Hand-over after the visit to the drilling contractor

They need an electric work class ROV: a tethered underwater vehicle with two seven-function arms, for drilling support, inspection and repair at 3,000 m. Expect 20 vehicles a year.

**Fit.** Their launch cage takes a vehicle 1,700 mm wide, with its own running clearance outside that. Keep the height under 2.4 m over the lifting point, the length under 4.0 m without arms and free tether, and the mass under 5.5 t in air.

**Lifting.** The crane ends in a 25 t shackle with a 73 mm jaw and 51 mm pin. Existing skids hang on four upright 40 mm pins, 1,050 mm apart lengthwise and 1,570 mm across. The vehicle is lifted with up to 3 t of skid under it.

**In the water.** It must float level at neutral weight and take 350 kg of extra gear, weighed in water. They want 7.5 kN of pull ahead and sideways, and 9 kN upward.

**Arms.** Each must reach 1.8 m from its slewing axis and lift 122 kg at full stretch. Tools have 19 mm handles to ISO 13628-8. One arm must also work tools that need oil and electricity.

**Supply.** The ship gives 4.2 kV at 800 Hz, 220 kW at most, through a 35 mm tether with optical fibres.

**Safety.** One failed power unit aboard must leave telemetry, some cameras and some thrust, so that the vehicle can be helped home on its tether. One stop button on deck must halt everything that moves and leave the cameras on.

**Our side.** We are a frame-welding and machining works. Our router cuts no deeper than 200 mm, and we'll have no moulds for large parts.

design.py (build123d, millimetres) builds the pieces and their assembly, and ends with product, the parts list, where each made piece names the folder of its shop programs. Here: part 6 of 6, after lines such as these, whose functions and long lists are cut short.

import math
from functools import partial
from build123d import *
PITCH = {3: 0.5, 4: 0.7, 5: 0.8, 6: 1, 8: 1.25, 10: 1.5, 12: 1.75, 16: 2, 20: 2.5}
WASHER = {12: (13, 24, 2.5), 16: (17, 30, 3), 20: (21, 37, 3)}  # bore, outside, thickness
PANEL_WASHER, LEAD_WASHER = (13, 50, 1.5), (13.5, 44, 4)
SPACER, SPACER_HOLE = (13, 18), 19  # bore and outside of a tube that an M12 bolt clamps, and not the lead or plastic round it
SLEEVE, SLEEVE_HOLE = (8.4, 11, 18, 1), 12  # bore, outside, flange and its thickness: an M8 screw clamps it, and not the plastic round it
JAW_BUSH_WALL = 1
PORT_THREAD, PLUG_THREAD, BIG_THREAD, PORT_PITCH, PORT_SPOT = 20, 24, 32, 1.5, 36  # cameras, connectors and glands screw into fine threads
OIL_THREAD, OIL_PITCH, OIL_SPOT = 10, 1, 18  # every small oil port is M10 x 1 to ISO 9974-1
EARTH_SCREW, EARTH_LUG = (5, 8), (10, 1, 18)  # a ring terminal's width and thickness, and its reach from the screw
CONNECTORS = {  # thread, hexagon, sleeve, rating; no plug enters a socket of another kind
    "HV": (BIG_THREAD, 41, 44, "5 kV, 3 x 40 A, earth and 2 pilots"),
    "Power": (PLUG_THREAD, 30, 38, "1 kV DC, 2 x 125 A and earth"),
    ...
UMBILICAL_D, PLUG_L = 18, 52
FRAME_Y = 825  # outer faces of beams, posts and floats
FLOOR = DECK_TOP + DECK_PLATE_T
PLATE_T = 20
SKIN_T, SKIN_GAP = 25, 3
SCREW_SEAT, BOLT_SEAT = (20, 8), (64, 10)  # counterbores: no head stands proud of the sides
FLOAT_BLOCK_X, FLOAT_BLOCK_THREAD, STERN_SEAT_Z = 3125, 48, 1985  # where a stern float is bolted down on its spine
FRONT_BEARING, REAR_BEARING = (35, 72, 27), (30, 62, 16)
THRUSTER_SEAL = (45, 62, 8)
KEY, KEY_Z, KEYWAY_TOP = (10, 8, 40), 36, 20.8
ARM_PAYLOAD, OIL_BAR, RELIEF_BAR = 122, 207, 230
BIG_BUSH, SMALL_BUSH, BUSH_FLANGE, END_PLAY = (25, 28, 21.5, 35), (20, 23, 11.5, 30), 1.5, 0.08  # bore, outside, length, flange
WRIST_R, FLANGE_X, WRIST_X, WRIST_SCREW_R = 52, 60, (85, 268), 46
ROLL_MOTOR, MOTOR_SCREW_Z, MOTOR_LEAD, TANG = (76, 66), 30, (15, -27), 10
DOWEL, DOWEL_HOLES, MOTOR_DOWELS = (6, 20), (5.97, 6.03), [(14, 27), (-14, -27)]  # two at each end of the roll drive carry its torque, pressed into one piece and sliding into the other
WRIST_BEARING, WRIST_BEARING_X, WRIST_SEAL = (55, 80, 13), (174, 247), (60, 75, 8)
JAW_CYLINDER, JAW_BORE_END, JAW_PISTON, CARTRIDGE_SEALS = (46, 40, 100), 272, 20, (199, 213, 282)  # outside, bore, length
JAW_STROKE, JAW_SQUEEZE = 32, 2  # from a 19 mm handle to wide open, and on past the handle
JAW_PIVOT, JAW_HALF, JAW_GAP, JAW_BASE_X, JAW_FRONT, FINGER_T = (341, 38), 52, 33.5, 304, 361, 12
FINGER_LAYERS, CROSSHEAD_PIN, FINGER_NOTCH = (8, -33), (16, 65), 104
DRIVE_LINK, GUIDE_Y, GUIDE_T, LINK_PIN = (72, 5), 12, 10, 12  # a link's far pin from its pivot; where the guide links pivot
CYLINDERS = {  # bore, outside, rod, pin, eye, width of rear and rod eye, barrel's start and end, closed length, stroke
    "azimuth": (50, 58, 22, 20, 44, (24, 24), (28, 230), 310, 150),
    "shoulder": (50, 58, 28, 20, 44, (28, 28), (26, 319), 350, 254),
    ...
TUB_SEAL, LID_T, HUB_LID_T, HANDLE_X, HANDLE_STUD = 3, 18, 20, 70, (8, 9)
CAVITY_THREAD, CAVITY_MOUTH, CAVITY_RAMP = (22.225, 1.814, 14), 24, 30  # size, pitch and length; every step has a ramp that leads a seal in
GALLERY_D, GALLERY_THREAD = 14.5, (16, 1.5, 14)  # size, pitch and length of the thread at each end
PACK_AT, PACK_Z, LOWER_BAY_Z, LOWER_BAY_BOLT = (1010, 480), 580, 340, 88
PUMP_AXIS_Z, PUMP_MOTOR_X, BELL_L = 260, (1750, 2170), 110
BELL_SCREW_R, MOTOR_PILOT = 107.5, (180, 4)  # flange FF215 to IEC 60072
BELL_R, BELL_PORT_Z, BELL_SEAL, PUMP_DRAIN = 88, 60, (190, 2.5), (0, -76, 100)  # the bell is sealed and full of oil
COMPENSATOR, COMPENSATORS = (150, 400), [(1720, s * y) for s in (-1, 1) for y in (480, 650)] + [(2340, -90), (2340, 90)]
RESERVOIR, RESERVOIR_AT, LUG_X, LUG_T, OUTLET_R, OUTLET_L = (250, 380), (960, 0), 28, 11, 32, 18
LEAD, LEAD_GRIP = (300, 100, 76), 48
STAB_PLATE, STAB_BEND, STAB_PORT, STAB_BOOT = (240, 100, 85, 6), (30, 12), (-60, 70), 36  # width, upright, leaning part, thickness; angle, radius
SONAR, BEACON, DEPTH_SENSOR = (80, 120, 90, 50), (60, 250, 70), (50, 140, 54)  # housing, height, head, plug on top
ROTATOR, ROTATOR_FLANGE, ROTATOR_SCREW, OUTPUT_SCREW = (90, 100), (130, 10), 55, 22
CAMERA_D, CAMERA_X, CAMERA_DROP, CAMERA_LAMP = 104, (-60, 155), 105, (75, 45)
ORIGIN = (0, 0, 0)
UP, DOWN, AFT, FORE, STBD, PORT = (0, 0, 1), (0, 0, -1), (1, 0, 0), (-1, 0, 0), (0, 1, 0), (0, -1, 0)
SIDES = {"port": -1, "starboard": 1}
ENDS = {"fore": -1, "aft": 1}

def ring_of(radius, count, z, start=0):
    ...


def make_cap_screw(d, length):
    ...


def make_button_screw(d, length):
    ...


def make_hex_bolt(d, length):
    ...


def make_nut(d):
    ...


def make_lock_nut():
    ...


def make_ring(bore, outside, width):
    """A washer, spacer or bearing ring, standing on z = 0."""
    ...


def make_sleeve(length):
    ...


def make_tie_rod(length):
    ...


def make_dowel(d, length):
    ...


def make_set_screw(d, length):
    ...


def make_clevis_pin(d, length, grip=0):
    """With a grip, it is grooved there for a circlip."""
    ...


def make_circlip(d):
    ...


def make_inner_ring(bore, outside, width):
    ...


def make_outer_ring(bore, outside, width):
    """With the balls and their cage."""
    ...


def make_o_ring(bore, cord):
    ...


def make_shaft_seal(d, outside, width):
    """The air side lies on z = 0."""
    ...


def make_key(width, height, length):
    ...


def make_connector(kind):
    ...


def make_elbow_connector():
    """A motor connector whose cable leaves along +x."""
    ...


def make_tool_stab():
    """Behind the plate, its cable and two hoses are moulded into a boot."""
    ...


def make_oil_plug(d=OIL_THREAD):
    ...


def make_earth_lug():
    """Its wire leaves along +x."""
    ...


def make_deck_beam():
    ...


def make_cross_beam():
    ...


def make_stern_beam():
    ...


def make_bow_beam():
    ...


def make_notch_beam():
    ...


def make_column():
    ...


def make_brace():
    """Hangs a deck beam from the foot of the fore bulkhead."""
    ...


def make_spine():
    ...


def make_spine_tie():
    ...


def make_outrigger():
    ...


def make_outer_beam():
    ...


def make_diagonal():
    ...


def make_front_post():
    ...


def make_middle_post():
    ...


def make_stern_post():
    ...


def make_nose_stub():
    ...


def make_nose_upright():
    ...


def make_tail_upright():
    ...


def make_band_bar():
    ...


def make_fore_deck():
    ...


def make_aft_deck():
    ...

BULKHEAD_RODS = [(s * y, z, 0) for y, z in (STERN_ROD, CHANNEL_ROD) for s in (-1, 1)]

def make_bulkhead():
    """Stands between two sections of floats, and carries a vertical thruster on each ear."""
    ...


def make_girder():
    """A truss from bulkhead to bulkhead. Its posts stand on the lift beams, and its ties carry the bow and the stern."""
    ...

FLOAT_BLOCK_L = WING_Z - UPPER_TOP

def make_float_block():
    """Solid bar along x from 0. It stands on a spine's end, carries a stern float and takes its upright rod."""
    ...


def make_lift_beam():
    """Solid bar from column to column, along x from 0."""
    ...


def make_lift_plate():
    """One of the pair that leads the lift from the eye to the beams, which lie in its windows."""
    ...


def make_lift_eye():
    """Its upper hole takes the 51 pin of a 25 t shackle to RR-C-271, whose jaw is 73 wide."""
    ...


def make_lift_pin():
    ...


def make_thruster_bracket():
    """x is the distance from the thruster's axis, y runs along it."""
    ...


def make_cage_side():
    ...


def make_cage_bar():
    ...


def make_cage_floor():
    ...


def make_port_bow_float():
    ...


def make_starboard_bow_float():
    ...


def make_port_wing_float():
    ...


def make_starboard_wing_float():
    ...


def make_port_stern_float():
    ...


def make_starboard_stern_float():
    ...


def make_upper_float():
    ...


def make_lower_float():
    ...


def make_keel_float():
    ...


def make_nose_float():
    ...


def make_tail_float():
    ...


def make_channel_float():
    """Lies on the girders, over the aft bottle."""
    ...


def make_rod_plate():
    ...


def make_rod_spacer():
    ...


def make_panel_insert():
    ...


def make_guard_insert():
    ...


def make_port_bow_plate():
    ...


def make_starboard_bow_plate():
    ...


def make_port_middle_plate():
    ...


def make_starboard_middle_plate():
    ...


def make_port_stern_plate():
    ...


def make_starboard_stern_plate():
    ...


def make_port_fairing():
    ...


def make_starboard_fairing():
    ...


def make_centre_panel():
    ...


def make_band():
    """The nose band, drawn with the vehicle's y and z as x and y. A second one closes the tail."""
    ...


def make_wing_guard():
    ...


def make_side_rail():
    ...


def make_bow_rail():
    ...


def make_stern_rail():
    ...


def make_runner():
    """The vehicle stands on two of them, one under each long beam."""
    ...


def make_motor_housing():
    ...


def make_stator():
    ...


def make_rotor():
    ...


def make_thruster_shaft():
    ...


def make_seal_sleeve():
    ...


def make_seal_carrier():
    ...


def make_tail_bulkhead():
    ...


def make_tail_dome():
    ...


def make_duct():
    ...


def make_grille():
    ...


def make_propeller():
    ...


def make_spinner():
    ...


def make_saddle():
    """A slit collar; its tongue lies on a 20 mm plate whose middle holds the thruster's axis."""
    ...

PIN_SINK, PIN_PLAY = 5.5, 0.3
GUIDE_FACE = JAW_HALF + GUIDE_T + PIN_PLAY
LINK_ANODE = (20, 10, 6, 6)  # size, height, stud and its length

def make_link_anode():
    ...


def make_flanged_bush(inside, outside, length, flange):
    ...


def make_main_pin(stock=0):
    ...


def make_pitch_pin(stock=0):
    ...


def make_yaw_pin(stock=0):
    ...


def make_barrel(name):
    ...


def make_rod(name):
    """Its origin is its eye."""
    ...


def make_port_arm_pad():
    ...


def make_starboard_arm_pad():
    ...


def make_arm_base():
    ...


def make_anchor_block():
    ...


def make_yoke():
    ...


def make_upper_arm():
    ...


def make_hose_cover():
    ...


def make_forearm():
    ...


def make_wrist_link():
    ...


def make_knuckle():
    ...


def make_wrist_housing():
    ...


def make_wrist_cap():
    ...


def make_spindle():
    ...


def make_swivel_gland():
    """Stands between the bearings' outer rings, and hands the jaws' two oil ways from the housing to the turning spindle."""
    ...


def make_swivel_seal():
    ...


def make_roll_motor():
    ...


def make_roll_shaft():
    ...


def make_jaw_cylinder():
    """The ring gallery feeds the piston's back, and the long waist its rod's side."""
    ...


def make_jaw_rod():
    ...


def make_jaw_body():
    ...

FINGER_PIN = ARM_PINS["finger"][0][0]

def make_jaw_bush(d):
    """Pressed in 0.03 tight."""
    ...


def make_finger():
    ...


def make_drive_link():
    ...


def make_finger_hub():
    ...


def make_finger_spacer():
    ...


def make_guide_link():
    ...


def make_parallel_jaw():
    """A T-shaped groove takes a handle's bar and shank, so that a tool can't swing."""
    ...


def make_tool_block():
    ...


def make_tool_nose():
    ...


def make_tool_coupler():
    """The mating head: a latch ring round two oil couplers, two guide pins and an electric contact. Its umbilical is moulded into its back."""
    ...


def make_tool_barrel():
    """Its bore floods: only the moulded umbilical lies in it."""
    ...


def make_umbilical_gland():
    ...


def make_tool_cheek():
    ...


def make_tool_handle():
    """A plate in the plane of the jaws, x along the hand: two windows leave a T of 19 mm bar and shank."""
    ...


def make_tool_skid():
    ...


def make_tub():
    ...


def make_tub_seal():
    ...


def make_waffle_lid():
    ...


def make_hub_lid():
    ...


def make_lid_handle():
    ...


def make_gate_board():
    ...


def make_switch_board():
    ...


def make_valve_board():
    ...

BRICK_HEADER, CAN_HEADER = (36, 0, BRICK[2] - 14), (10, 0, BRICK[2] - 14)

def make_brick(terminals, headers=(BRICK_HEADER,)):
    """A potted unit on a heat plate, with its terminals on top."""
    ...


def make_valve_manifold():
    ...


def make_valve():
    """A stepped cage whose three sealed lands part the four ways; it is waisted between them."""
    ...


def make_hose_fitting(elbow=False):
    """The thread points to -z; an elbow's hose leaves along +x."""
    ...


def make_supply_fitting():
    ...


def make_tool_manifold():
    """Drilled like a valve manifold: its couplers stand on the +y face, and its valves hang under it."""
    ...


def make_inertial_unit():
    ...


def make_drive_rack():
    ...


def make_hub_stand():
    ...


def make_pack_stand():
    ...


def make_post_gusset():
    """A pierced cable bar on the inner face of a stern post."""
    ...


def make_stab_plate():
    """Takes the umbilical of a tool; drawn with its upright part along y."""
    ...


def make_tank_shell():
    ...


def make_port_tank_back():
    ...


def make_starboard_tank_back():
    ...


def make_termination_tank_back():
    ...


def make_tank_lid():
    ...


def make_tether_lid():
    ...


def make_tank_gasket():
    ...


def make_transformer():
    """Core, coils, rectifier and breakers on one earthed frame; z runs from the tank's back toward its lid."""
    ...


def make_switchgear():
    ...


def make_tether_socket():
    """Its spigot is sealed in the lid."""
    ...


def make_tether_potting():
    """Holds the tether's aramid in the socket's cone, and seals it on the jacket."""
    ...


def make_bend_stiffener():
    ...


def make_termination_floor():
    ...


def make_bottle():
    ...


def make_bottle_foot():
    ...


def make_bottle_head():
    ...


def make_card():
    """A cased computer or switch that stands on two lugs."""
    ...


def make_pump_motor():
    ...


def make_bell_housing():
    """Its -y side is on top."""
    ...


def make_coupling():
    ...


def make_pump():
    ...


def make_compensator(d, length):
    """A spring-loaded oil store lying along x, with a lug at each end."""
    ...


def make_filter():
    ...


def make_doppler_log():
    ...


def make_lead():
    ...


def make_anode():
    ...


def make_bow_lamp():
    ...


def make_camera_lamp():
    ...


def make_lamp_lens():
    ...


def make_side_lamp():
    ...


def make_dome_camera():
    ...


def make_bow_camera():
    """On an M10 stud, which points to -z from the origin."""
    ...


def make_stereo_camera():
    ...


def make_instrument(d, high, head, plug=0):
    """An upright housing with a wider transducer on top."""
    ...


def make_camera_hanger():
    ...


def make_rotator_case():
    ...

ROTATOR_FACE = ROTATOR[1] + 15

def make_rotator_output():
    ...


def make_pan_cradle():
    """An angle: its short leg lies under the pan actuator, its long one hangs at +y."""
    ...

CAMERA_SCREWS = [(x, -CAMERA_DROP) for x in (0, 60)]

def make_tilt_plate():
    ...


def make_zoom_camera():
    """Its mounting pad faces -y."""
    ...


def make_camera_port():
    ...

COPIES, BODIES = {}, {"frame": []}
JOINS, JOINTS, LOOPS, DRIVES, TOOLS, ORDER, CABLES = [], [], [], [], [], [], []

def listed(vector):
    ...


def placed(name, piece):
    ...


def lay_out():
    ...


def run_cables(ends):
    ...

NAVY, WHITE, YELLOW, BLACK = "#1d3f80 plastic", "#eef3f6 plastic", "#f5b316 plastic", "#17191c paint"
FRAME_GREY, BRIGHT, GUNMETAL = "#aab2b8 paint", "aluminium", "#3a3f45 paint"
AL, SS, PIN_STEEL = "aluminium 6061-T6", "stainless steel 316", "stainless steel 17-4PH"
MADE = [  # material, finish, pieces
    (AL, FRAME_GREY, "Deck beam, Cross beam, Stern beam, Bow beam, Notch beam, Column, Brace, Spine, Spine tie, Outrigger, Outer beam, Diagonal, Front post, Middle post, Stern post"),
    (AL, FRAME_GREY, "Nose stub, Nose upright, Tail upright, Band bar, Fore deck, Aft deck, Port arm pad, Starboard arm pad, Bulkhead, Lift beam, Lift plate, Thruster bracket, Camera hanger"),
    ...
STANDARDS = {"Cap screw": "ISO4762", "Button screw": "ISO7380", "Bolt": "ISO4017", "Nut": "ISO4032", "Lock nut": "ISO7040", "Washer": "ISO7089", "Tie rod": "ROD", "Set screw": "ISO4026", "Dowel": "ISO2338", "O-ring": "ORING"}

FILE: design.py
def thread(male, d, starts, way, length, pitch=None):
    return [{"male": male, "d": d, "pitch": pitch or PITCH[d], "from": listed(p), "to": listed(Vector(p) + Vector(way) * length)} for p in starts]


def stud(d, length, pitch=None):
    return thread(True, d, [ORIGIN], DOWN, length, pitch)


def bought(name, material, finish, grams, threads=()):
    return {"bought": name, "material": material, "finish": finish, "grams": grams, **({"threads": threads} if threads else {})}


def two_part(name, material, *parts):
    """A unit whose parts are pieces of their own: for each its name, finish, grams and threads."""
    return {piece: bought(name, material, *rest) for piece, *rest in parts}


def bought_units():
    steel, lamp_unit = "stainless steel", "subsea LED lamp 24 V 120 W, 3,000 m"
    cartridge, oil_stud = stud(CAVITY_THREAD[0], CAVITY_THREAD[2] - 2, CAVITY_THREAD[1]), stud(OIL_THREAD, 8, OIL_PITCH)
    units = {
        **two_part("frameless brushless motor 170 x 130, oil-cooled, 700 V 22 kW, 150 N m, Hall sensors and thermistor", "steel", ("Stator", "copper", 12500), ("Rotor", "steel", 10200)),
        **two_part("double-row angular contact ball bearing 3207, 35 x 72 x 27", "bearing steel", ("Inner ring 3207", "steel", 140), ("Outer ring 3207", "steel", 300)),
        **two_part("deep groove ball bearing 6206, 30 x 62 x 16", "bearing steel", ("Inner ring 6206", "steel", 65), ("Outer ring 6206", "steel", 135)),
        **two_part("deep groove ball bearing 61911, 55 x 80 x 13", "bearing steel", ("Inner ring 61911", "steel", 70), ("Outer ring 61911", "steel", 115)),
        **two_part("hydraulic cartridge orbital motor 80 cm3 with resolver, 170 N m", "steel", ("Roll motor", "steel", 2100, thread(False, 8, [(s * MOTOR_SCREW_Z, 0, WRIST_X[0]) for s in (-1, 1)], UP, 20)), ("Roll shaft", "steel", 320)),
        **two_part(f"hydraulic cartridge cylinder {JAW_CYLINDER[1]} x {JAW_STROKE + JAW_SQUEEZE}, {OIL_BAR} bar", SS, ("Jaw cylinder", steel, 700), ("Jaw rod", "chrome", 300)),
        **two_part("subsea rotary actuator 24 V 60 W, 100:1 strain wave, 40 N m, brake and absolute encoder", AL, ("Rotator case", BLACK, 2300),
                   ("Rotator output", steel, 500, thread(False, 8, [(s * OUTPUT_SCREW, 0, ROTATOR_FACE) for s in (-1, 1)], DOWN, 15))),
        **two_part(lamp_unit, AL, ("Bow lamp", BLACK, 900, thread(False, 10, [ORIGIN], UP, 24)), ("Camera lamp", BLACK, 870, stud(10, 9)), ("Side lamp", BLACK, 850)),
        "Lamp lens": bought(lamp_unit, "glass", "clear", 70),
        "Zoom camera": bought("subsea HD zoom camera 24 V 12 W", "titanium", BLACK, 3400, thread(False, 8, [(x, -CAMERA_D / 2, 0) for x, _ in CAMERA_SCREWS], STBD, 16)),
        "Camera port": bought("subsea HD zoom camera 24 V 12 W", "glass", "clear", 65),
        "Dome camera": bought("subsea wide-angle camera 24 V 4 W", "titanium", BLACK, 380, stud(PORT_THREAD, 12, PORT_PITCH)),
        "Bow camera": bought("subsea miniature camera 24 V 3 W", SS, steel, 420, stud(10, 14)),
        "Stereo camera": bought("subsea stereo camera 24 V 15 W", "titanium", GUNMETAL, 1600),
        "Sonar": bought("scanning sonar 675 kHz, 24 V 10 W", AL, BLACK, 1500),
        "Beacon": bought("acoustic positioning beacon 24 V 8 W, with its own emergency battery", AL, GUNMETAL, 1400),
        "Depth sensor": bought("quartz depth sensor 3,000 m, 24 V 1 W", "titanium", steel, 800),
        "Doppler log": bought("Doppler velocity log 500 kHz, 24 V 5 W", "titanium", BLACK, 7000),
        "Inertial unit": bought("fibre-optic inertial navigation unit 24 V 20 W", "titanium", FRAME_GREY, 14000, thread(False, 12, [(s * LOWER_BAY_BOLT, 0, 0) for s in (-1, 1)], UP, 25)),
        "Computer": bought("fanless vehicle computer 24 V 45 W", AL, BLACK, 1300),
        "Fibre switch": bought("fibre-optic Ethernet multiplexer 24 V 15 W", AL, GUNMETAL, 1000),
        "Inverter": bought("pressure-tolerant SiC three-phase bridge with DC link, 900 V 80 A", "copper", "black plastic", 900),
        "Converter": bought("pressure-tolerant DC converter 700 V to 24 V, 1,000 W", "copper", "black plastic", 850),
        "Ethernet switch": bought("pressure-tolerant Ethernet switch and CAN gateway 24 V 8 W, 8 Ethernet ports, 4 isolated and terminated CAN ports", "epoxy", "black plastic", 450),
        "Transformer": bought("pressure-tolerant transformer-rectifier 4.2 kV 800 Hz to 700 V DC, 110 kVA, with five fused outlets, three through solid-state breakers with stop and pilot inputs, and an insulation monitor that opens these three", "steel", "copper", 88000),
        "Switchgear": bought("pressure-tolerant tether termination 4.5 kV 50 A: busbars, oil-filled fuses, earth bar, solid-state stop relay and fibre splice tray", "epoxy", "#8a3b26 plastic", 9000),
        "Pump motor": bought("oil-filled subsea motor 700 V 22 kW with its own inverter, CAN and stop input, flange FF215", AL, BLACK, 95000, thread(False, 12, [(PUMP_MOTOR_X[0], u, PUMP_AXIS_Z - FLOOR + v) for u, v, _ in ring_of(BELL_SCREW_R, 4, 0, 45)], AFT, 25)),
        "Pump": bought(f"axial piston pump 28 cm3, {OIL_BAR} bar, pressure-compensated, with relief valve and case drain, flange ISO 3019-2 100 A2", "cast iron", GUNMETAL, 16000),
        "Coupling": bought("flexible jaw coupling 38 to 25, keyed", "steel", "steel", 2600),
        "Oil filter": bought(f"pressure filter 10 micron, {OIL_BAR} bar", SS, steel, 5500),
        "Compensator": bought("oil compensator 4 l, 0.7 bar, with 1.4 bar relief valve and five self-sealing outlets, filled", "acetal", BLACK, 10500),
        "Reservoir": bought("compensated oil reservoir 13 l, 0.7 bar, with 1.4 bar relief valve and level sensor, filled", "acetal", BLACK, 27000),
        "Valve": bought(f"proportional 4/3 cartridge valve, size 10, 24 V 18 W, with load-holding checks and port reliefs to tank at {RELIEF_BAR} bar, {OIL_BAR} bar", "steel", "steel", 380, cartridge),
        "Tool valve": bought(f"subsea proportional 4/3 cartridge valve, size 10, 24 V 18 W, potted coils with CAN driver and stop input, centre vents A and B to tank through a check, {OIL_BAR} bar", SS, steel, 420, cartridge),
        **{f"{kind} connector": bought(f"keyed subsea bulkhead connector M{d} with mated {sleeve} mm plug, {rating}", SS, "black rubber", 8 * sleeve, stud(d, 14, PORT_PITCH)) for kind, (d, _, sleeve, rating) in CONNECTORS.items()},
        "Tool stab": bought("overmoulded hybrid bulkhead stab M32 with mated plug, 1 kV, 2 x 30 A, earth, 2 pilots, 2 oil ways", SS, "black rubber", 520, stud(BIG_THREAD, STAB_PLATE[3] + 2, PORT_PITCH)),
        "Umbilical gland": bought(f"cable gland M32 x 1.5 for {UMBILICAL_D} mm", SS, steel, 190, stud(BIG_THREAD, 14, PORT_PITCH)),
        "Elbow connector": bought(f"keyed subsea bulkhead connector M{PLUG_THREAD} with mated elbow plug, " + CONNECTORS["Motor"][3], SS, "black rubber", 310, stud(PLUG_THREAD, 14, PORT_PITCH)),
        "Hose fitting": bought("quick coupler M10 x 1 with swaged hose tail", SS, steel, 60, oil_stud),
        "Elbow fitting": bought("swivel elbow M10 x 1 with swaged hose tail", SS, steel, 30, oil_stud),
        "Oil plug": bought("screw plug M10 x 1 with bonded seal", SS, steel, 8, oil_stud),
        "Supply fitting": bought("hose fitting M16 x 1.5 with swaged tail", SS, steel, 110, stud(GALLERY_THREAD[0], 12, GALLERY_THREAD[1])),
        "Gallery plug": bought("screw plug M16 x 1.5 with bonded seal", SS, steel, 26, stud(GALLERY_THREAD[0], 12.8, GALLERY_THREAD[1])),
        "Lid handle": bought("T-handle 80 with M8 stud", SS, steel, 150, stud(*HANDLE_STUD)),
        "Trim lead": bought("trim lead 25 kg", "lead", GUNMETAL, 24500),
        "Anode": bought("zinc disc anode 120", "zinc", "zinc", 1800),
        "Link anode": bought("zinc button anode {} x {} on an M{} stud".format(*LINK_ANODE), "zinc", "zinc", 23, stud(*LINK_ANODE[2:])),
        "Earth lug": bought("tinned crimp ring terminal M5, 6 mm2", "copper", "zinc", 2),
        "Tool coupler": bought("wet-mate tool changer head with moulded umbilical, 2 oil couplers, 2 guide pins, and a 1 kV contact with earth and 2 pilots", SS, steel, 6200),
        "Bend stiffener": bought("polyurethane bend stiffener for 35 mm tether", "TPU", "#f2c517 rubber", 700),
        "Tether potting": bought("epoxy socketing resin", "epoxy", "#7a5a2a plastic", 70),
        "Tub seal": bought("O-ring 305 x 3, nbr", "rubber NBR", "black rubber", 8),
        "Shaft seal 45": bought("rotary shaft seal 45 x 62 x 8, for 2 bar, with dust lip, nbr", "rubber NBR", "black rubber", 18),
        "Shaft seal 60": bought("rotary shaft seal 60 x 75 x 8, for 2 bar, with dust lip, nbr", "rubber NBR", "black rubber", 21),
        "Bush 25": bought("flanged composite bush 25 x 28 x 21.5, flange 35", "bronze", "bronze", 24),
        "Bush 20": bought("flanged composite bush 20 x 23 x 11.5, flange 30", "bronze", "bronze", 12),
        "Key": bought("parallel key DIN6885 A 10 x 8 x 40", SS, steel, 24),
        "Circlip 55": {**bought("shaft circlip DIN 471 55 x 2, groove 52 x 2.15", "spring steel", "blackened steel", 11), "flexible": True},
        "Circlip 12": {**bought("shaft circlip DIN 471 12 x 1, groove 11.5 x 1.1", "stainless spring steel 301", steel, 0.5), "flexible": True},
        "Swivel seal": bought("rotary swivel seal 55 x 62.5 x 3.2, 300 bar, polyurethane", "TPU", "black rubber", 2),
        "Crosshead pin": bought("parallel pin {} x {}, 17-4PH H1025".format(*CROSSHEAD_PIN), PIN_STEEL, steel, 102),
        "Panel washer": bought("large or penny washer M12, 50 x 1.5, A4", SS, steel, 22),
        "Lead washer": bought("extra large washer ISO 7094 M12, 44 x 4, A4", SS, steel, 43),
    }
    for name in COPIES:
        if name.startswith(("Clevis pin", "Clip pin")):
            d, length = map(int, name.split()[-1].split("x"))
            kind = "clevis pin ISO 2341 A" if name.startswith("Clevis") else "headed pin with circlip groove"
            units[name] = bought(f"{kind} {d} x {length}, 17-4PH H1025", PIN_STEEL, steel, round(d * d * (length + 10) * math.pi / 4 * 7.8e-3))
        if name.startswith("Sleeve"):
            length = int(name.split()[-1])
            units[name] = bought("flanged compression limiter {} x {} x {length}, flange {}, A4".format(*SLEEVE, length=length), SS, steel, round(1.6 + 0.32 * length, 1))
        if name.startswith("Spacer"):
            length = int(name.split()[-1])
            units[name] = bought("spacer sleeve {} x {} x {length}, A4".format(*SPACER, length=length), SS, steel, round(0.96 * length))
    for d in (FINGER_PIN, LINK_PIN):
        units[f"Jaw bush {d}"] = bought(f"wrapped bronze bush {d} x {d + 2 * JAW_BUSH_WALL} x {FINGER_T}", "bronze", "bronze", round(0.34 * d, 1))
    for joint, (inside, outside, rod, _, eye, _, (start, end), closed, stroke) in CYLINDERS.items():
        name = f"hydraulic cylinder {inside}/{rod} x {stroke}, {OIL_BAR} bar, with bushed eyes and position sensor"
        weigh = lambda area, length: round(area * length * math.pi / 4 * 7.9e-3, -1)
        units.update(two_part(name, SS, (f"{joint.capitalize()} barrel", steel, weigh(outside**2 - 0.8 * inside**2, end - start + eye / 2)), (f"{joint.capitalize()} rod", "chrome", weigh(1.2 * rod**2, closed))))
    return units


def all_pieces():
    pieces = bought_units()
    for material, finish, names in MADE:
        for name in names.split(", "):
            pieces[name] = {"folder": name.lower().replace(" ", "_"), "material": material, "finish": finish}
    for name in COPIES.keys() - pieces.keys():
        kind, size = name.rsplit(" ", 1)
        pieces[name] = {"bought": f"{STANDARDS[kind]} {size}", **({} if kind == "O-ring" else {"material": SS, "finish": "stainless steel"})}
    for name in ("O-ring 73x2", "O-ring 77x2", "O-ring 43x2"):  # these hold the working oil in the wrist, with no back-up rings
        pieces[name]["material"] = "rubber NBR, 90 Shore A"
    pieces["Bulkhead"]["threads"] = thread(False, 20, BULKHEAD_RODS, UP, PLATE_T)
    pieces["Float block"]["threads"] = thread(False, 20, [(FLOAT_BLOCK_L, 0, 0)], FORE, FLOAT_BLOCK_THREAD)
    return dict(sorted(pieces.items()))


def all_thrusters(kind, degrees):
    return {f"{side} {end} {kind} thruster": degrees for side in SIDES for end in ENDS}


def arm_move(side, *angles):
    return {f"{side} {joint}": value for joint, value in zip(("azimuth", "shoulder", "elbow", "pitch", "yaw", "roll", "jaw"), angles)}


def show():
    stages = [
        (1.5, 2, 0, -35, (0, -35, -50, -35, 0, 0, JAW_STROKE), (0, -10, -10, 0, 0, 0)),
        (1.5, 4, 35, -20, (-20, -55, -75, -60, 30, 90, JAW_STROKE), (10, -30, -35, 0, -15, 0)),
        (0.7, 5, 35, -20, (-20, -55, -75, -60, 30, 90, 0), (10, -40, -55, 10, -15, 25)),
        (1, 6, -35, -10, (10, -35, -50, -35, -25, 270, 0), (-10, -25, -25, -10, 15, -25)),
        (1.5, 8, 0, 0, (0, 0, 0, 0, 0, 360, 0), (0, 0, 0, 0, 0, 0)),
    ]
    return [{"light": True, "seconds": seconds, "move": {
        **all_thrusters("level", 360 * turns), **all_thrusters("vertical", 180 * turns), "camera pan": pan, "camera tilt": tilt,
        **arm_move("port", *port), **arm_move("starboard", *starboard)}} for seconds, turns, pan, tilt, port, starboard in stages]


if __name__ == "__main__":
    run_cables(lay_out())
    assembly = Compound(children=[
        *placed("Deck beam", make_deck_beam()),  # Deck beam
        *placed("Cross beam", make_cross_beam()),  # Cross beam
        *placed("Stern beam", make_stern_beam()),  # Stern beam
        *placed("Bow beam", make_bow_beam()),  # Bow beam
        *placed("Notch beam", make_notch_beam()),  # Notch beam
        *placed("Port arm pad", make_port_arm_pad()),  # Port arm pad
        *placed("Starboard arm pad", make_starboard_arm_pad()),  # Starboard arm pad
        *placed("Fore deck", make_fore_deck()),  # Fore deck
        *placed("Aft deck", make_aft_deck()),  # Aft deck
        *placed("Stab plate", make_stab_plate()),  # Stab plate
        *placed("Column", make_column()),  # Column
        *placed("Brace", make_brace()),  # Brace
        *placed("Float block", make_float_block()),  # Float block
        *placed("Spine", make_spine()),  # Spine
        *placed("Spine tie", make_spine_tie()),  # Spine tie
        *placed("Termination floor", make_termination_floor()),  # Termination floor
        *placed("Outrigger", make_outrigger()),  # Outrigger
        *placed("Front post", make_front_post()),  # Front post
        *placed("Middle post", make_middle_post()),  # Middle post
        *placed("Stern post", make_stern_post()),  # Stern post
        *placed("Outer beam", make_outer_beam()),  # Outer beam
        *placed("Diagonal", make_diagonal()),  # Diagonal
        *placed("Thruster bracket", make_thruster_bracket()),  # Thruster bracket
        *placed("Post gusset", make_post_gusset()),  # Post gusset
        *placed("Bulkhead", make_bulkhead()),  # Bulkhead
        *placed("Lift plate", make_lift_plate()),  # Lift plate
        *placed("Lift beam", make_lift_beam()),  # Lift beam
        *placed("Girder", make_girder()),  # Girder
        *placed("Nose stub", make_nose_stub()),  # Nose stub
        *placed("Nose upright", make_nose_upright()),  # Nose upright
        *placed("Tail upright", make_tail_upright()),  # Tail upright
        *placed("Band bar", make_band_bar()),  # Band bar
        *placed("Camera hanger", make_camera_hanger()),  # Camera hanger
        *placed("Drive rack", make_drive_rack()),  # Drive rack
        *placed("Hub stand", make_hub_stand()),  # Hub stand
        *placed("Pack stand", make_pack_stand()),  # Pack stand
        *placed("Lift eye", make_lift_eye()),  # Lift eye
        *placed("Lift pin", make_lift_pin()),  # Lift pin
        *placed("Rod plate", make_rod_plate()),  # Rod plate
        *placed("Bolt M20x40", make_hex_bolt(20, 40)),  # Bolt M20x40
        *placed("Pump motor", make_pump_motor()),  # Pump motor
        *placed("Coupling", make_coupling()),  # Coupling
        *placed("Bell housing", make_bell_housing()),  # Bell housing
        *placed("O-ring 190x2.5", make_o_ring(*BELL_SEAL)),  # O-ring 190x2.5
        *placed("O-ring 99.5x2.5", make_o_ring(99.5, 2.5)),  # O-ring 99.5x2.5
        *placed("Cap screw M12x35", make_cap_screw(12, 35)),  # Cap screw M12x35
        *placed("Pump", make_pump()),  # Pump
        *placed("Bolt M12x30", make_hex_bolt(12, 30)),  # Bolt M12x30
        *placed("Oil filter", make_filter()),  # Oil filter
        *placed("Cap screw M8x16", make_cap_screw(8, 16)),  # Cap screw M8x16

        *placed("Reservoir", make_compensator(*RESERVOIR)),  # Reservoir
        *placed("Cap screw M10x20", make_cap_screw(10, 20)),  # Cap screw M10x20
        *placed("Compensator", make_compensator(*COMPENSATOR)),  # Compensator
        *placed("Doppler log", make_doppler_log()),  # Doppler log
        *placed("Trim lead", make_lead()),  # Trim lead
        *placed("Spacer 48", make_ring(*SPACER, LEAD_GRIP)),  # Spacer 48
        *placed("Washer M12", make_ring(*WASHER[12])),  # Washer M12
        *placed("Bolt M12x80", make_hex_bolt(12, 80)),  # Bolt M12x80
        *placed("Lead washer", make_ring(*LEAD_WASHER)),  # Lead washer
        *placed("Lock nut M12", make_lock_nut()),  # Lock nut M12
        *placed("Cap screw M12x70", make_cap_screw(12, 70)),  # Cap screw M12x70
        *placed("Anode", make_anode()),  # Anode
        *placed("Cap screw M10x16", make_cap_screw(10, 16)),  # Cap screw M10x16
        *placed("Tool stab", make_tool_stab()),  # Tool stab
        *placed("Tank shell", make_tank_shell()),  # Tank shell
        *placed("Port tank back", make_port_tank_back()),  # Port tank back
        *placed("Power connector", make_connector("Power")),  # Power connector
        *placed("Tool connector", make_connector("Tool")),  # Tool connector
        *placed("Earth lug", make_earth_lug()),  # Earth lug
        *placed("Cap screw M5x8", make_cap_screw(*EARTH_SCREW)),  # Cap screw M5x8
        *placed("HV connector", make_connector("HV")),  # HV connector
        *placed("Hose fitting", make_hose_fitting()),  # Hose fitting
        *placed("Transformer", make_transformer()),  # Transformer
        *placed("Cap screw M10x250", make_cap_screw(10, 250)),  # Cap screw M10x250
        *placed("Tank gasket", make_tank_gasket()),  # Tank gasket
        *placed("Tank lid", make_tank_lid()),  # Tank lid
        *placed("Cap screw M8x35", make_cap_screw(8, 35)),  # Cap screw M8x35
        *placed("Starboard tank back", make_starboard_tank_back()),  # Starboard tank back
        *placed("Bolt M12x25", make_hex_bolt(12, 25)),  # Bolt M12x25
        *placed("Termination tank back", make_termination_tank_back()),  # Termination tank back
        *placed("Signal connector", make_connector("Signal")),  # Signal connector
        *placed("Fibre connector", make_connector("Fibre")),  # Fibre connector
        *placed("Switchgear", make_switchgear()),  # Switchgear
        *placed("Tether lid", make_tether_lid()),  # Tether lid
        *placed("Cap screw M8x45", make_cap_screw(8, 45)),  # Cap screw M8x45
        *placed("Tether socket", make_tether_socket()),  # Tether socket
        *placed("Tether potting", make_tether_potting()),  # Tether potting
        *placed("O-ring 56x2.5", make_o_ring(56, 2.5)),  # O-ring 56x2.5
        *placed("Bend stiffener", make_bend_stiffener()),  # Bend stiffener
        *placed("Bottle foot", make_bottle_foot()),  # Bottle foot
        *placed("O-ring 175x3", make_o_ring(175, 3)),  # O-ring 175x3
        *placed("Bottle head", make_bottle_head()),  # Bottle head
        *placed("Computer", make_card()),  # Computer
        *placed("Fibre switch", make_card()),  # Fibre switch
        *placed("Cap screw M6x20", make_cap_screw(6, 20)),  # Cap screw M6x20
        *placed("Bottle", make_bottle()),  # Bottle
        *placed("Cap screw M8x40", make_cap_screw(8, 40)),  # Cap screw M8x40
        *placed("Cap screw M10x35", make_cap_screw(10, 35)),  # Cap screw M10x35
        *placed("Tool manifold", make_tool_manifold()),  # Tool manifold
        *placed("Tool valve", make_valve()),  # Tool valve
        *placed("Supply fitting", make_supply_fitting()),  # Supply fitting
        *placed("Gallery plug", make_oil_plug(GALLERY_THREAD[0])),  # Gallery plug
        *placed("Inertial unit", make_inertial_unit()),  # Inertial unit
        *placed("Tub", make_tub()),  # Tub
        *placed("Motor connector", make_connector("Motor")),  # Motor connector
        *placed("Oil plug", make_oil_plug()),  # Oil plug
        *placed("Inverter", make_brick(5)),  # Inverter
        *placed("Cap screw M5x12", make_cap_screw(5, 12)),  # Cap screw M5x12
        *placed("Gate board", make_gate_board()),  # Gate board
        *placed("Cap screw M3x8", make_cap_screw(3, 8)),  # Cap screw M3x8
        *placed("Tub seal", make_tub_seal()),  # Tub seal
        *placed("Waffle lid", make_waffle_lid()),  # Waffle lid
        *placed("Cap screw M6x30", make_cap_screw(6, 30)),  # Cap screw M6x30
        *placed("Converter", make_brick(4)),  # Converter
        *placed("Ethernet switch", make_brick(2, (BRICK_HEADER, CAN_HEADER))),  # Ethernet switch
        *placed("Switch board", make_switch_board()),  # Switch board
        *placed("Hub lid", make_hub_lid()),  # Hub lid
        *placed("Lid handle", make_lid_handle()),  # Lid handle
        *placed("Valve board", make_valve_board()),  # Valve board
        *placed("Valve manifold", make_valve_manifold()),  # Valve manifold
        *placed("Valve", make_valve()),  # Valve
        *placed("Elbow fitting", make_hose_fitting(elbow=True)),  # Elbow fitting
        *placed("Cap screw M6x80", make_cap_screw(6, 80)),  # Cap screw M6x80
        *placed("Motor housing", make_motor_housing()),  # Motor housing
        *placed("Stator", make_stator()),  # Stator
        *placed("Thruster shaft", make_thruster_shaft()),  # Thruster shaft
        *placed("Rotor", make_rotor()),  # Rotor
        *placed("Inner ring 3207", make_inner_ring(*FRONT_BEARING)),  # Inner ring 3207
        *placed("Outer ring 3207", make_outer_ring(*FRONT_BEARING)),  # Outer ring 3207
        *placed("Inner ring 6206", make_inner_ring(*REAR_BEARING)),  # Inner ring 6206
        *placed("Outer ring 6206", make_outer_ring(*REAR_BEARING)),  # Outer ring 6206
        *placed("Seal sleeve", make_seal_sleeve()),  # Seal sleeve
        *placed("Seal carrier", make_seal_carrier()),  # Seal carrier
        *placed("Shaft seal 45", make_shaft_seal(*THRUSTER_SEAL)),  # Shaft seal 45
        *placed("O-ring 69x2", make_o_ring(69, 2)),  # O-ring 69x2
        *placed("Tail bulkhead", make_tail_bulkhead()),  # Tail bulkhead
        *placed("O-ring 166x2.5", make_o_ring(166, 2.5)),  # O-ring 166x2.5
        *placed("Elbow connector", make_elbow_connector()),  # Elbow connector
        *placed("Tail dome", make_tail_dome()),  # Tail dome
        *placed("O-ring 132x2.5", make_o_ring(132, 2.5)),  # O-ring 132x2.5
        *placed("Cap screw M6x95", make_cap_screw(6, 95)),  # Cap screw M6x95
        *placed("Saddle", make_saddle()),  # Saddle
        *placed("Cap screw M10x40", make_cap_screw(10, 40)),  # Cap screw M10x40
        *placed("Key", make_key(*KEY)),  # Key
        *placed("Duct", make_duct()),  # Duct
        *placed("Propeller", make_propeller()),  # Propeller
        *placed("Spinner", make_spinner()),  # Spinner
        *placed("Grille", make_grille()),  # Grille
        *placed("Button screw M6x16", make_button_screw(6, 16)),  # Button screw M6x16
        *placed("Washer M16", make_ring(*WASHER[16])),  # Washer M16
        *placed("Bolt M16x50", make_hex_bolt(16, 50)),  # Bolt M16x50
        *placed("Lower float", make_lower_float()),  # Lower float
        *placed("Panel insert", make_panel_insert()),  # Panel insert
        *placed("Upper float", make_upper_float()),  # Upper float
        *placed("Tie rod M20x1200", make_tie_rod(1200)),  # Tie rod M20x1200
        *placed("Nut M20", make_nut(20)),  # Nut M20
        *placed("Washer M20", make_ring(*WASHER[20])),  # Washer M20
        *placed("Keel float", make_keel_float()),  # Keel float
        *placed("Port wing float", make_port_wing_float()),  # Port wing float
        *placed("Guard insert", make_guard_insert()),  # Guard insert
        *placed("Wing guard", make_wing_guard()),  # Wing guard
        *placed("Sleeve 12", make_sleeve(12)),  # Sleeve 12
        *placed("Button screw M8x30", make_button_screw(8, 30)),  # Button screw M8x30
        *placed("Starboard wing float", make_starboard_wing_float()),  # Starboard wing float
        *placed("Port bow float", make_port_bow_float()),  # Port bow float
        *placed("Port stern float", make_port_stern_float()),  # Port stern float
        *placed("Rod spacer", make_rod_spacer()),  # Rod spacer
        *placed("Tie rod M20x575", make_tie_rod(575)),  # Tie rod M20x575
        *placed("Starboard bow float", make_starboard_bow_float()),  # Starboard bow float
        *placed("Starboard stern float", make_starboard_stern_float()),  # Starboard stern float
        *placed("Nose float", make_nose_float()),  # Nose float
        *placed("Tail float", make_tail_float()),  # Tail float
        *placed("Channel float", make_channel_float()),  # Channel float
        *placed("Cage floor", make_cage_floor()),  # Cage floor
        *placed("Cage side", make_cage_side()),  # Cage side
        *placed("Cage bar", make_cage_bar()),  # Cage bar
        *placed("Bolt M10x20", make_hex_bolt(10, 20)),  # Bolt M10x20
        *placed("Tie rod M20x970", make_tie_rod(970)),  # Tie rod M20x970
        *placed("Stereo camera", make_stereo_camera()),  # Stereo camera
        *placed("Sonar", make_instrument(*SONAR)),  # Sonar
        *placed("Beacon", make_instrument(*BEACON)),  # Beacon
        *placed("Depth sensor", make_instrument(*DEPTH_SENSOR)),  # Depth sensor
        *placed("Rotator case", make_rotator_case()),  # Rotator case
        *placed("Rotator output", make_rotator_output()),  # Rotator output
        *placed("Pan cradle", make_pan_cradle()),  # Pan cradle
        *placed("Cap screw M8x25", make_cap_screw(8, 25)),  # Cap screw M8x25
        *placed("Cap screw M8x20", make_cap_screw(8, 20)),  # Cap screw M8x20
        *placed("Tilt plate", make_tilt_plate()),  # Tilt plate
        *placed("Zoom camera", make_zoom_camera()),  # Zoom camera
        *placed("Camera port", make_camera_port()),  # Camera port
        *placed("Camera lamp", make_camera_lamp()),  # Camera lamp
        *placed("Lamp lens", make_lamp_lens()),  # Lamp lens
        *placed("Bow lamp", make_bow_lamp()),  # Bow lamp
        *placed("Cap screw M10x80", make_cap_screw(10, 80)),  # Cap screw M10x80
        *placed("Bow camera", make_bow_camera()),  # Bow camera
        *placed("Dome camera", make_dome_camera()),  # Dome camera
        *placed("Port middle plate", make_port_middle_plate()),  # Port middle plate
        *placed("Side lamp", make_side_lamp()),  # Side lamp
        *placed("Port bow plate", make_port_bow_plate()),  # Port bow plate
        *placed("Port stern plate", make_port_stern_plate()),  # Port stern plate
        *placed("Port fairing", make_port_fairing()),  # Port fairing
        *placed("Centre panel", make_centre_panel()),  # Centre panel
        *placed("Sleeve 17", make_sleeve(17)),  # Sleeve 17
        *placed("Spacer 15", make_ring(*SPACER, SKIN_T - BOLT_SEAT[1])),  # Spacer 15
        *placed("Panel washer", make_ring(*PANEL_WASHER)),  # Panel washer
        *placed("Bolt M12x45", make_hex_bolt(12, 45)),  # Bolt M12x45
        *placed("Starboard middle plate", make_starboard_middle_plate()),  # Starboard middle plate
        *placed("Starboard bow plate", make_starboard_bow_plate()),  # Starboard bow plate
        *placed("Starboard stern plate", make_starboard_stern_plate()),  # Starboard stern plate
        *placed("Starboard fairing", make_starboard_fairing()),  # Starboard fairing
        *placed("Band", make_band()),  # Band
        *placed("Sleeve 25", make_sleeve(25)),  # Sleeve 25
        *placed("Button screw M8x35", make_button_screw(8, 35)),  # Button screw M8x35
        *placed("Runner", make_runner()),  # Runner
        *placed("Sleeve 7", make_sleeve(7)),  # Sleeve 7
        *placed("Button screw M8x16", make_button_screw(8, 16)),  # Button screw M8x16
        *placed("Side rail", make_side_rail()),  # Side rail
        *placed("Bow rail", make_bow_rail()),  # Bow rail
        *placed("Stern rail", make_stern_rail()),  # Stern rail
        *placed("Knuckle", make_knuckle()),  # Knuckle
        *placed("Link anode", make_link_anode()),  # Link anode
        *placed("Roll motor", make_roll_motor()),  # Roll motor
        *placed("Roll shaft", make_roll_shaft()),  # Roll shaft
        *placed("O-ring 73x2", make_o_ring(73, 2)),  # O-ring 73x2
        *placed("Wrist housing", make_wrist_housing()),  # Wrist housing
        *placed("Cap screw M6x35", make_cap_screw(6, 35)),  # Cap screw M6x35
        *placed("Wrist cap", make_wrist_cap()),  # Wrist cap
        *placed("Shaft seal 60", make_shaft_seal(*WRIST_SEAL)),  # Shaft seal 60
        *placed("O-ring 77x2", make_o_ring(77, 2)),  # O-ring 77x2
        *placed("Swivel gland", make_swivel_gland()),  # Swivel gland
        *placed("Swivel seal", make_swivel_seal()),  # Swivel seal
        *placed("Jaw cylinder", make_jaw_cylinder()),  # Jaw cylinder
        *placed("Jaw rod", make_jaw_rod()),  # Jaw rod
        *placed("O-ring 43x2", make_o_ring(43, 2)),  # O-ring 43x2
        *placed("Spindle", make_spindle()),  # Spindle
        *placed("Dowel 6x20", make_dowel(*DOWEL)),  # Dowel 6x20
        *placed("Inner ring 61911", make_inner_ring(*WRIST_BEARING)),  # Inner ring 61911
        *placed("Outer ring 61911", make_outer_ring(*WRIST_BEARING)),  # Outer ring 61911
        *placed("Circlip 55", make_circlip(55)),  # Circlip 55
        *placed("Cap screw M6x16", make_cap_screw(6, 16)),  # Cap screw M6x16
        *placed("Jaw body", make_jaw_body()),  # Jaw body
        *placed("Finger", make_finger()),  # Finger
        *placed("Finger hub", make_finger_hub()),  # Finger hub
        *placed("Finger spacer", make_finger_spacer()),  # Finger spacer
        *placed("Jaw bush 16", make_jaw_bush(FINGER_PIN)),  # Jaw bush 16
        *placed("Clevis pin 16x95", make_clevis_pin(16, 95)),  # Clevis pin 16x95
        *placed("Set screw M6x8", make_set_screw(6, 8)),  # Set screw M6x8
        *placed("Crosshead pin", make_dowel(*CROSSHEAD_PIN)),  # Crosshead pin
        *placed("Bush 20", make_flanged_bush(*SMALL_BUSH)),  # Bush 20
        *placed("Wrist link", make_wrist_link()),  # Wrist link
        *placed("Yaw pin", make_yaw_pin()),  # Yaw pin
        *placed("Yaw barrel", make_barrel("yaw")),  # Yaw barrel
        *placed("Yaw rod", make_rod("yaw")),  # Yaw rod
        *placed("Clevis pin 16x100", make_clevis_pin(16, 100)),  # Clevis pin 16x100
        *placed("Clevis pin 16x40", make_clevis_pin(16, 40)),  # Clevis pin 16x40
        *placed("Pitch barrel", make_barrel("pitch")),  # Pitch barrel
        *placed("Pitch rod", make_rod("pitch")),  # Pitch rod
        *placed("Clevis pin 20x50", make_clevis_pin(20, 50)),  # Clevis pin 20x50
        *placed("Forearm", make_forearm()),  # Forearm
        *placed("Pitch pin", make_pitch_pin()),  # Pitch pin
        *placed("Clevis pin 20x85", make_clevis_pin(20, 85)),  # Clevis pin 20x85
        *placed("Upper arm", make_upper_arm()),  # Upper arm
        *placed("Bush 25", make_flanged_bush(*BIG_BUSH)),  # Bush 25
        *placed("Hose cover", make_hose_cover()),  # Hose cover
        *placed("Button screw M6x12", make_button_screw(6, 12)),  # Button screw M6x12
        *placed("Shoulder barrel", make_barrel("shoulder")),  # Shoulder barrel
        *placed("Shoulder rod", make_rod("shoulder")),  # Shoulder rod
        *placed("Clevis pin 20x70", make_clevis_pin(20, 70)),  # Clevis pin 20x70
        *placed("Elbow barrel", make_barrel("elbow")),  # Elbow barrel
        *placed("Elbow rod", make_rod("elbow")),  # Elbow rod
        *placed("Main pin", make_main_pin()),  # Main pin
        *placed("Clevis pin 20x90", make_clevis_pin(20, 90)),  # Clevis pin 20x90
        *placed("Yoke", make_yoke()),  # Yoke
        *placed("Arm base", make_arm_base()),  # Arm base
        *placed("Azimuth barrel", make_barrel("azimuth")),  # Azimuth barrel
        *placed("Azimuth rod", make_rod("azimuth")),  # Azimuth rod
        *placed("Anchor block", make_anchor_block()),  # Anchor block
        *placed("Bolt M16x45", make_hex_bolt(16, 45)),  # Bolt M16x45
        *placed("Drive link", make_drive_link()),  # Drive link
        *placed("Jaw bush 12", make_jaw_bush(LINK_PIN)),  # Jaw bush 12
        *placed("Guide link", make_guide_link()),  # Guide link
        *placed("Clevis pin 12x28", make_clevis_pin(12, 28)),  # Clevis pin 12x28
        *placed("Parallel jaw", make_parallel_jaw()),  # Parallel jaw
        *placed("Clip pin 12x109", make_clevis_pin(LINK_PIN, 109, 2 * (JAW_HALF + PIN_PLAY))),  # Clip pin 12x109
        *placed("Circlip 12", make_circlip(12)),  # Circlip 12
        *placed("Clip pin 12x129", make_clevis_pin(LINK_PIN, 129, 2 * GUIDE_FACE)),  # Clip pin 12x129
        *placed("Tool handle", make_tool_handle()),  # Tool handle
        *placed("Tool block", make_tool_block()),  # Tool block
        *placed("Tool nose", make_tool_nose()),  # Tool nose
        *placed("Tool coupler", make_tool_coupler()),  # Tool coupler
        *placed("Tool barrel", make_tool_barrel()),  # Tool barrel
        *placed("Cap screw M8x110", make_cap_screw(8, 110)),  # Cap screw M8x110
        *placed("Umbilical gland", make_umbilical_gland()),  # Umbilical gland
        *placed("Tool skid", make_tool_skid()),  # Tool skid
        *placed("Tool cheek", make_tool_cheek()),  # Tool cheek
    ])
    product = {
        "name": "Electric work class ROV", "yearly": 20, "pieces": all_pieces(),
        "bodies": BODIES, "joins": JOINS, "joints": JOINTS, "loops": LOOPS, "drives": DRIVES, "tools": TOOLS, "balances": True,
        # Rails
        #   4.2 kV 800 Hz, 31 A: the contactor and its earth-fault monitor stand in the surface unit > tether > fuses in the termination box >
        #     HV connectors > two 110 kVA transformer-rectifiers. Nothing aboard switches it.
        #   700 V DC, 157 A a side, watched by each Transformer's insulation monitor, which opens only that side's breakers. Two fused outlets, live whenever the tether is, feed
        #     the hubs (1.5 A). Three solid-state breakers feed two drive modules (63 A, 105 A peak) and the pump motor (starboard, 32 A)
        #     or the tool stab (port, 30 A), whose breaker also needs the pilots, led in through the Tool connector, to be mated.
        #   24 V, 42 A a hub: converter > Switch board > four switched circuits of 6 A with 7.5 A fuses.
        #   Earth: a core of the tether and of every 700 V cable, to a terminal in each thruster, drive and hub; straps from the tanks to the deck.
        # Loads
        #   Thrusters, 22 kW, 45 A and 75 A peak: an 80 A Inverter and 80 A plugs each, fired by the Gate board; a motor cable brings back Hall sensors and thermistor.
        #     The bottles' computers cap the thrusters' power whenever the total nears 220 kW.
        #   Arms: the Valve board drives seven proportional valves of 0.75 A and reads six cylinder sensors and the resolver; the valves' checks are the brakes,
        #     and their port reliefs give way to an overload and to oil that is shut in at depth.
        #   Tools: six valves of 0.75 A with drivers of their own, fed from the port aft hub through the port valve pack; the first serves the stab.
        #   Fore hubs, 20 A each: valve pack, bow lamp, fore bottle, camera head with its braked rotators and lamp, bow and dome cameras.
        #     The port one's fourth circuit feeds only the two rotators, 5 A, and the stop loop opens it.
        #   Aft hubs, 15 A each: Gate boards, side lamp, aft bottle, dome camera, the stop relay, and the transformers' breakers and monitors.
        #   The bottles feed the top bracket's instruments and the Doppler log; the starboard valve pack feeds the inertial unit.
        # Data: tether fibres > bottles > Ethernet > each hub's switch and gateway > CAN, isolated there and terminated at both ends > boards, tool valves, monitors and pump,
        #   which reads the reservoir's level and stops when it is low.
        # Start: the surface contactor closes, hubs and telemetry come up, and the pilot then closes the stop relay.
        # Stop: the button at the surface or loss of telemetry opens the stop relay. Its loop through the aft hubs opens the breakers
        #   and disables the gate drivers, all valves, the pump's inverter and the rotators' circuit; cameras, lamps and telemetry stay on. A second button isolates the tether,
        #   and the beacon then runs on its own battery.
        "cables": CABLES,
        "order": ORDER,
        "show": show(),
        "spec": {
            "grams": 4800000,
            "size": [None, 2 * (FRAME_Y + SKIN_T), None], "volts": 4200, "watts": 220000, "ip": 68,
            "loads": [{"on": "Lift eye-1", "newtons": 80000, "way": [0, 0, 1]}],  # its weight and 3 t under the frame
        },
    }
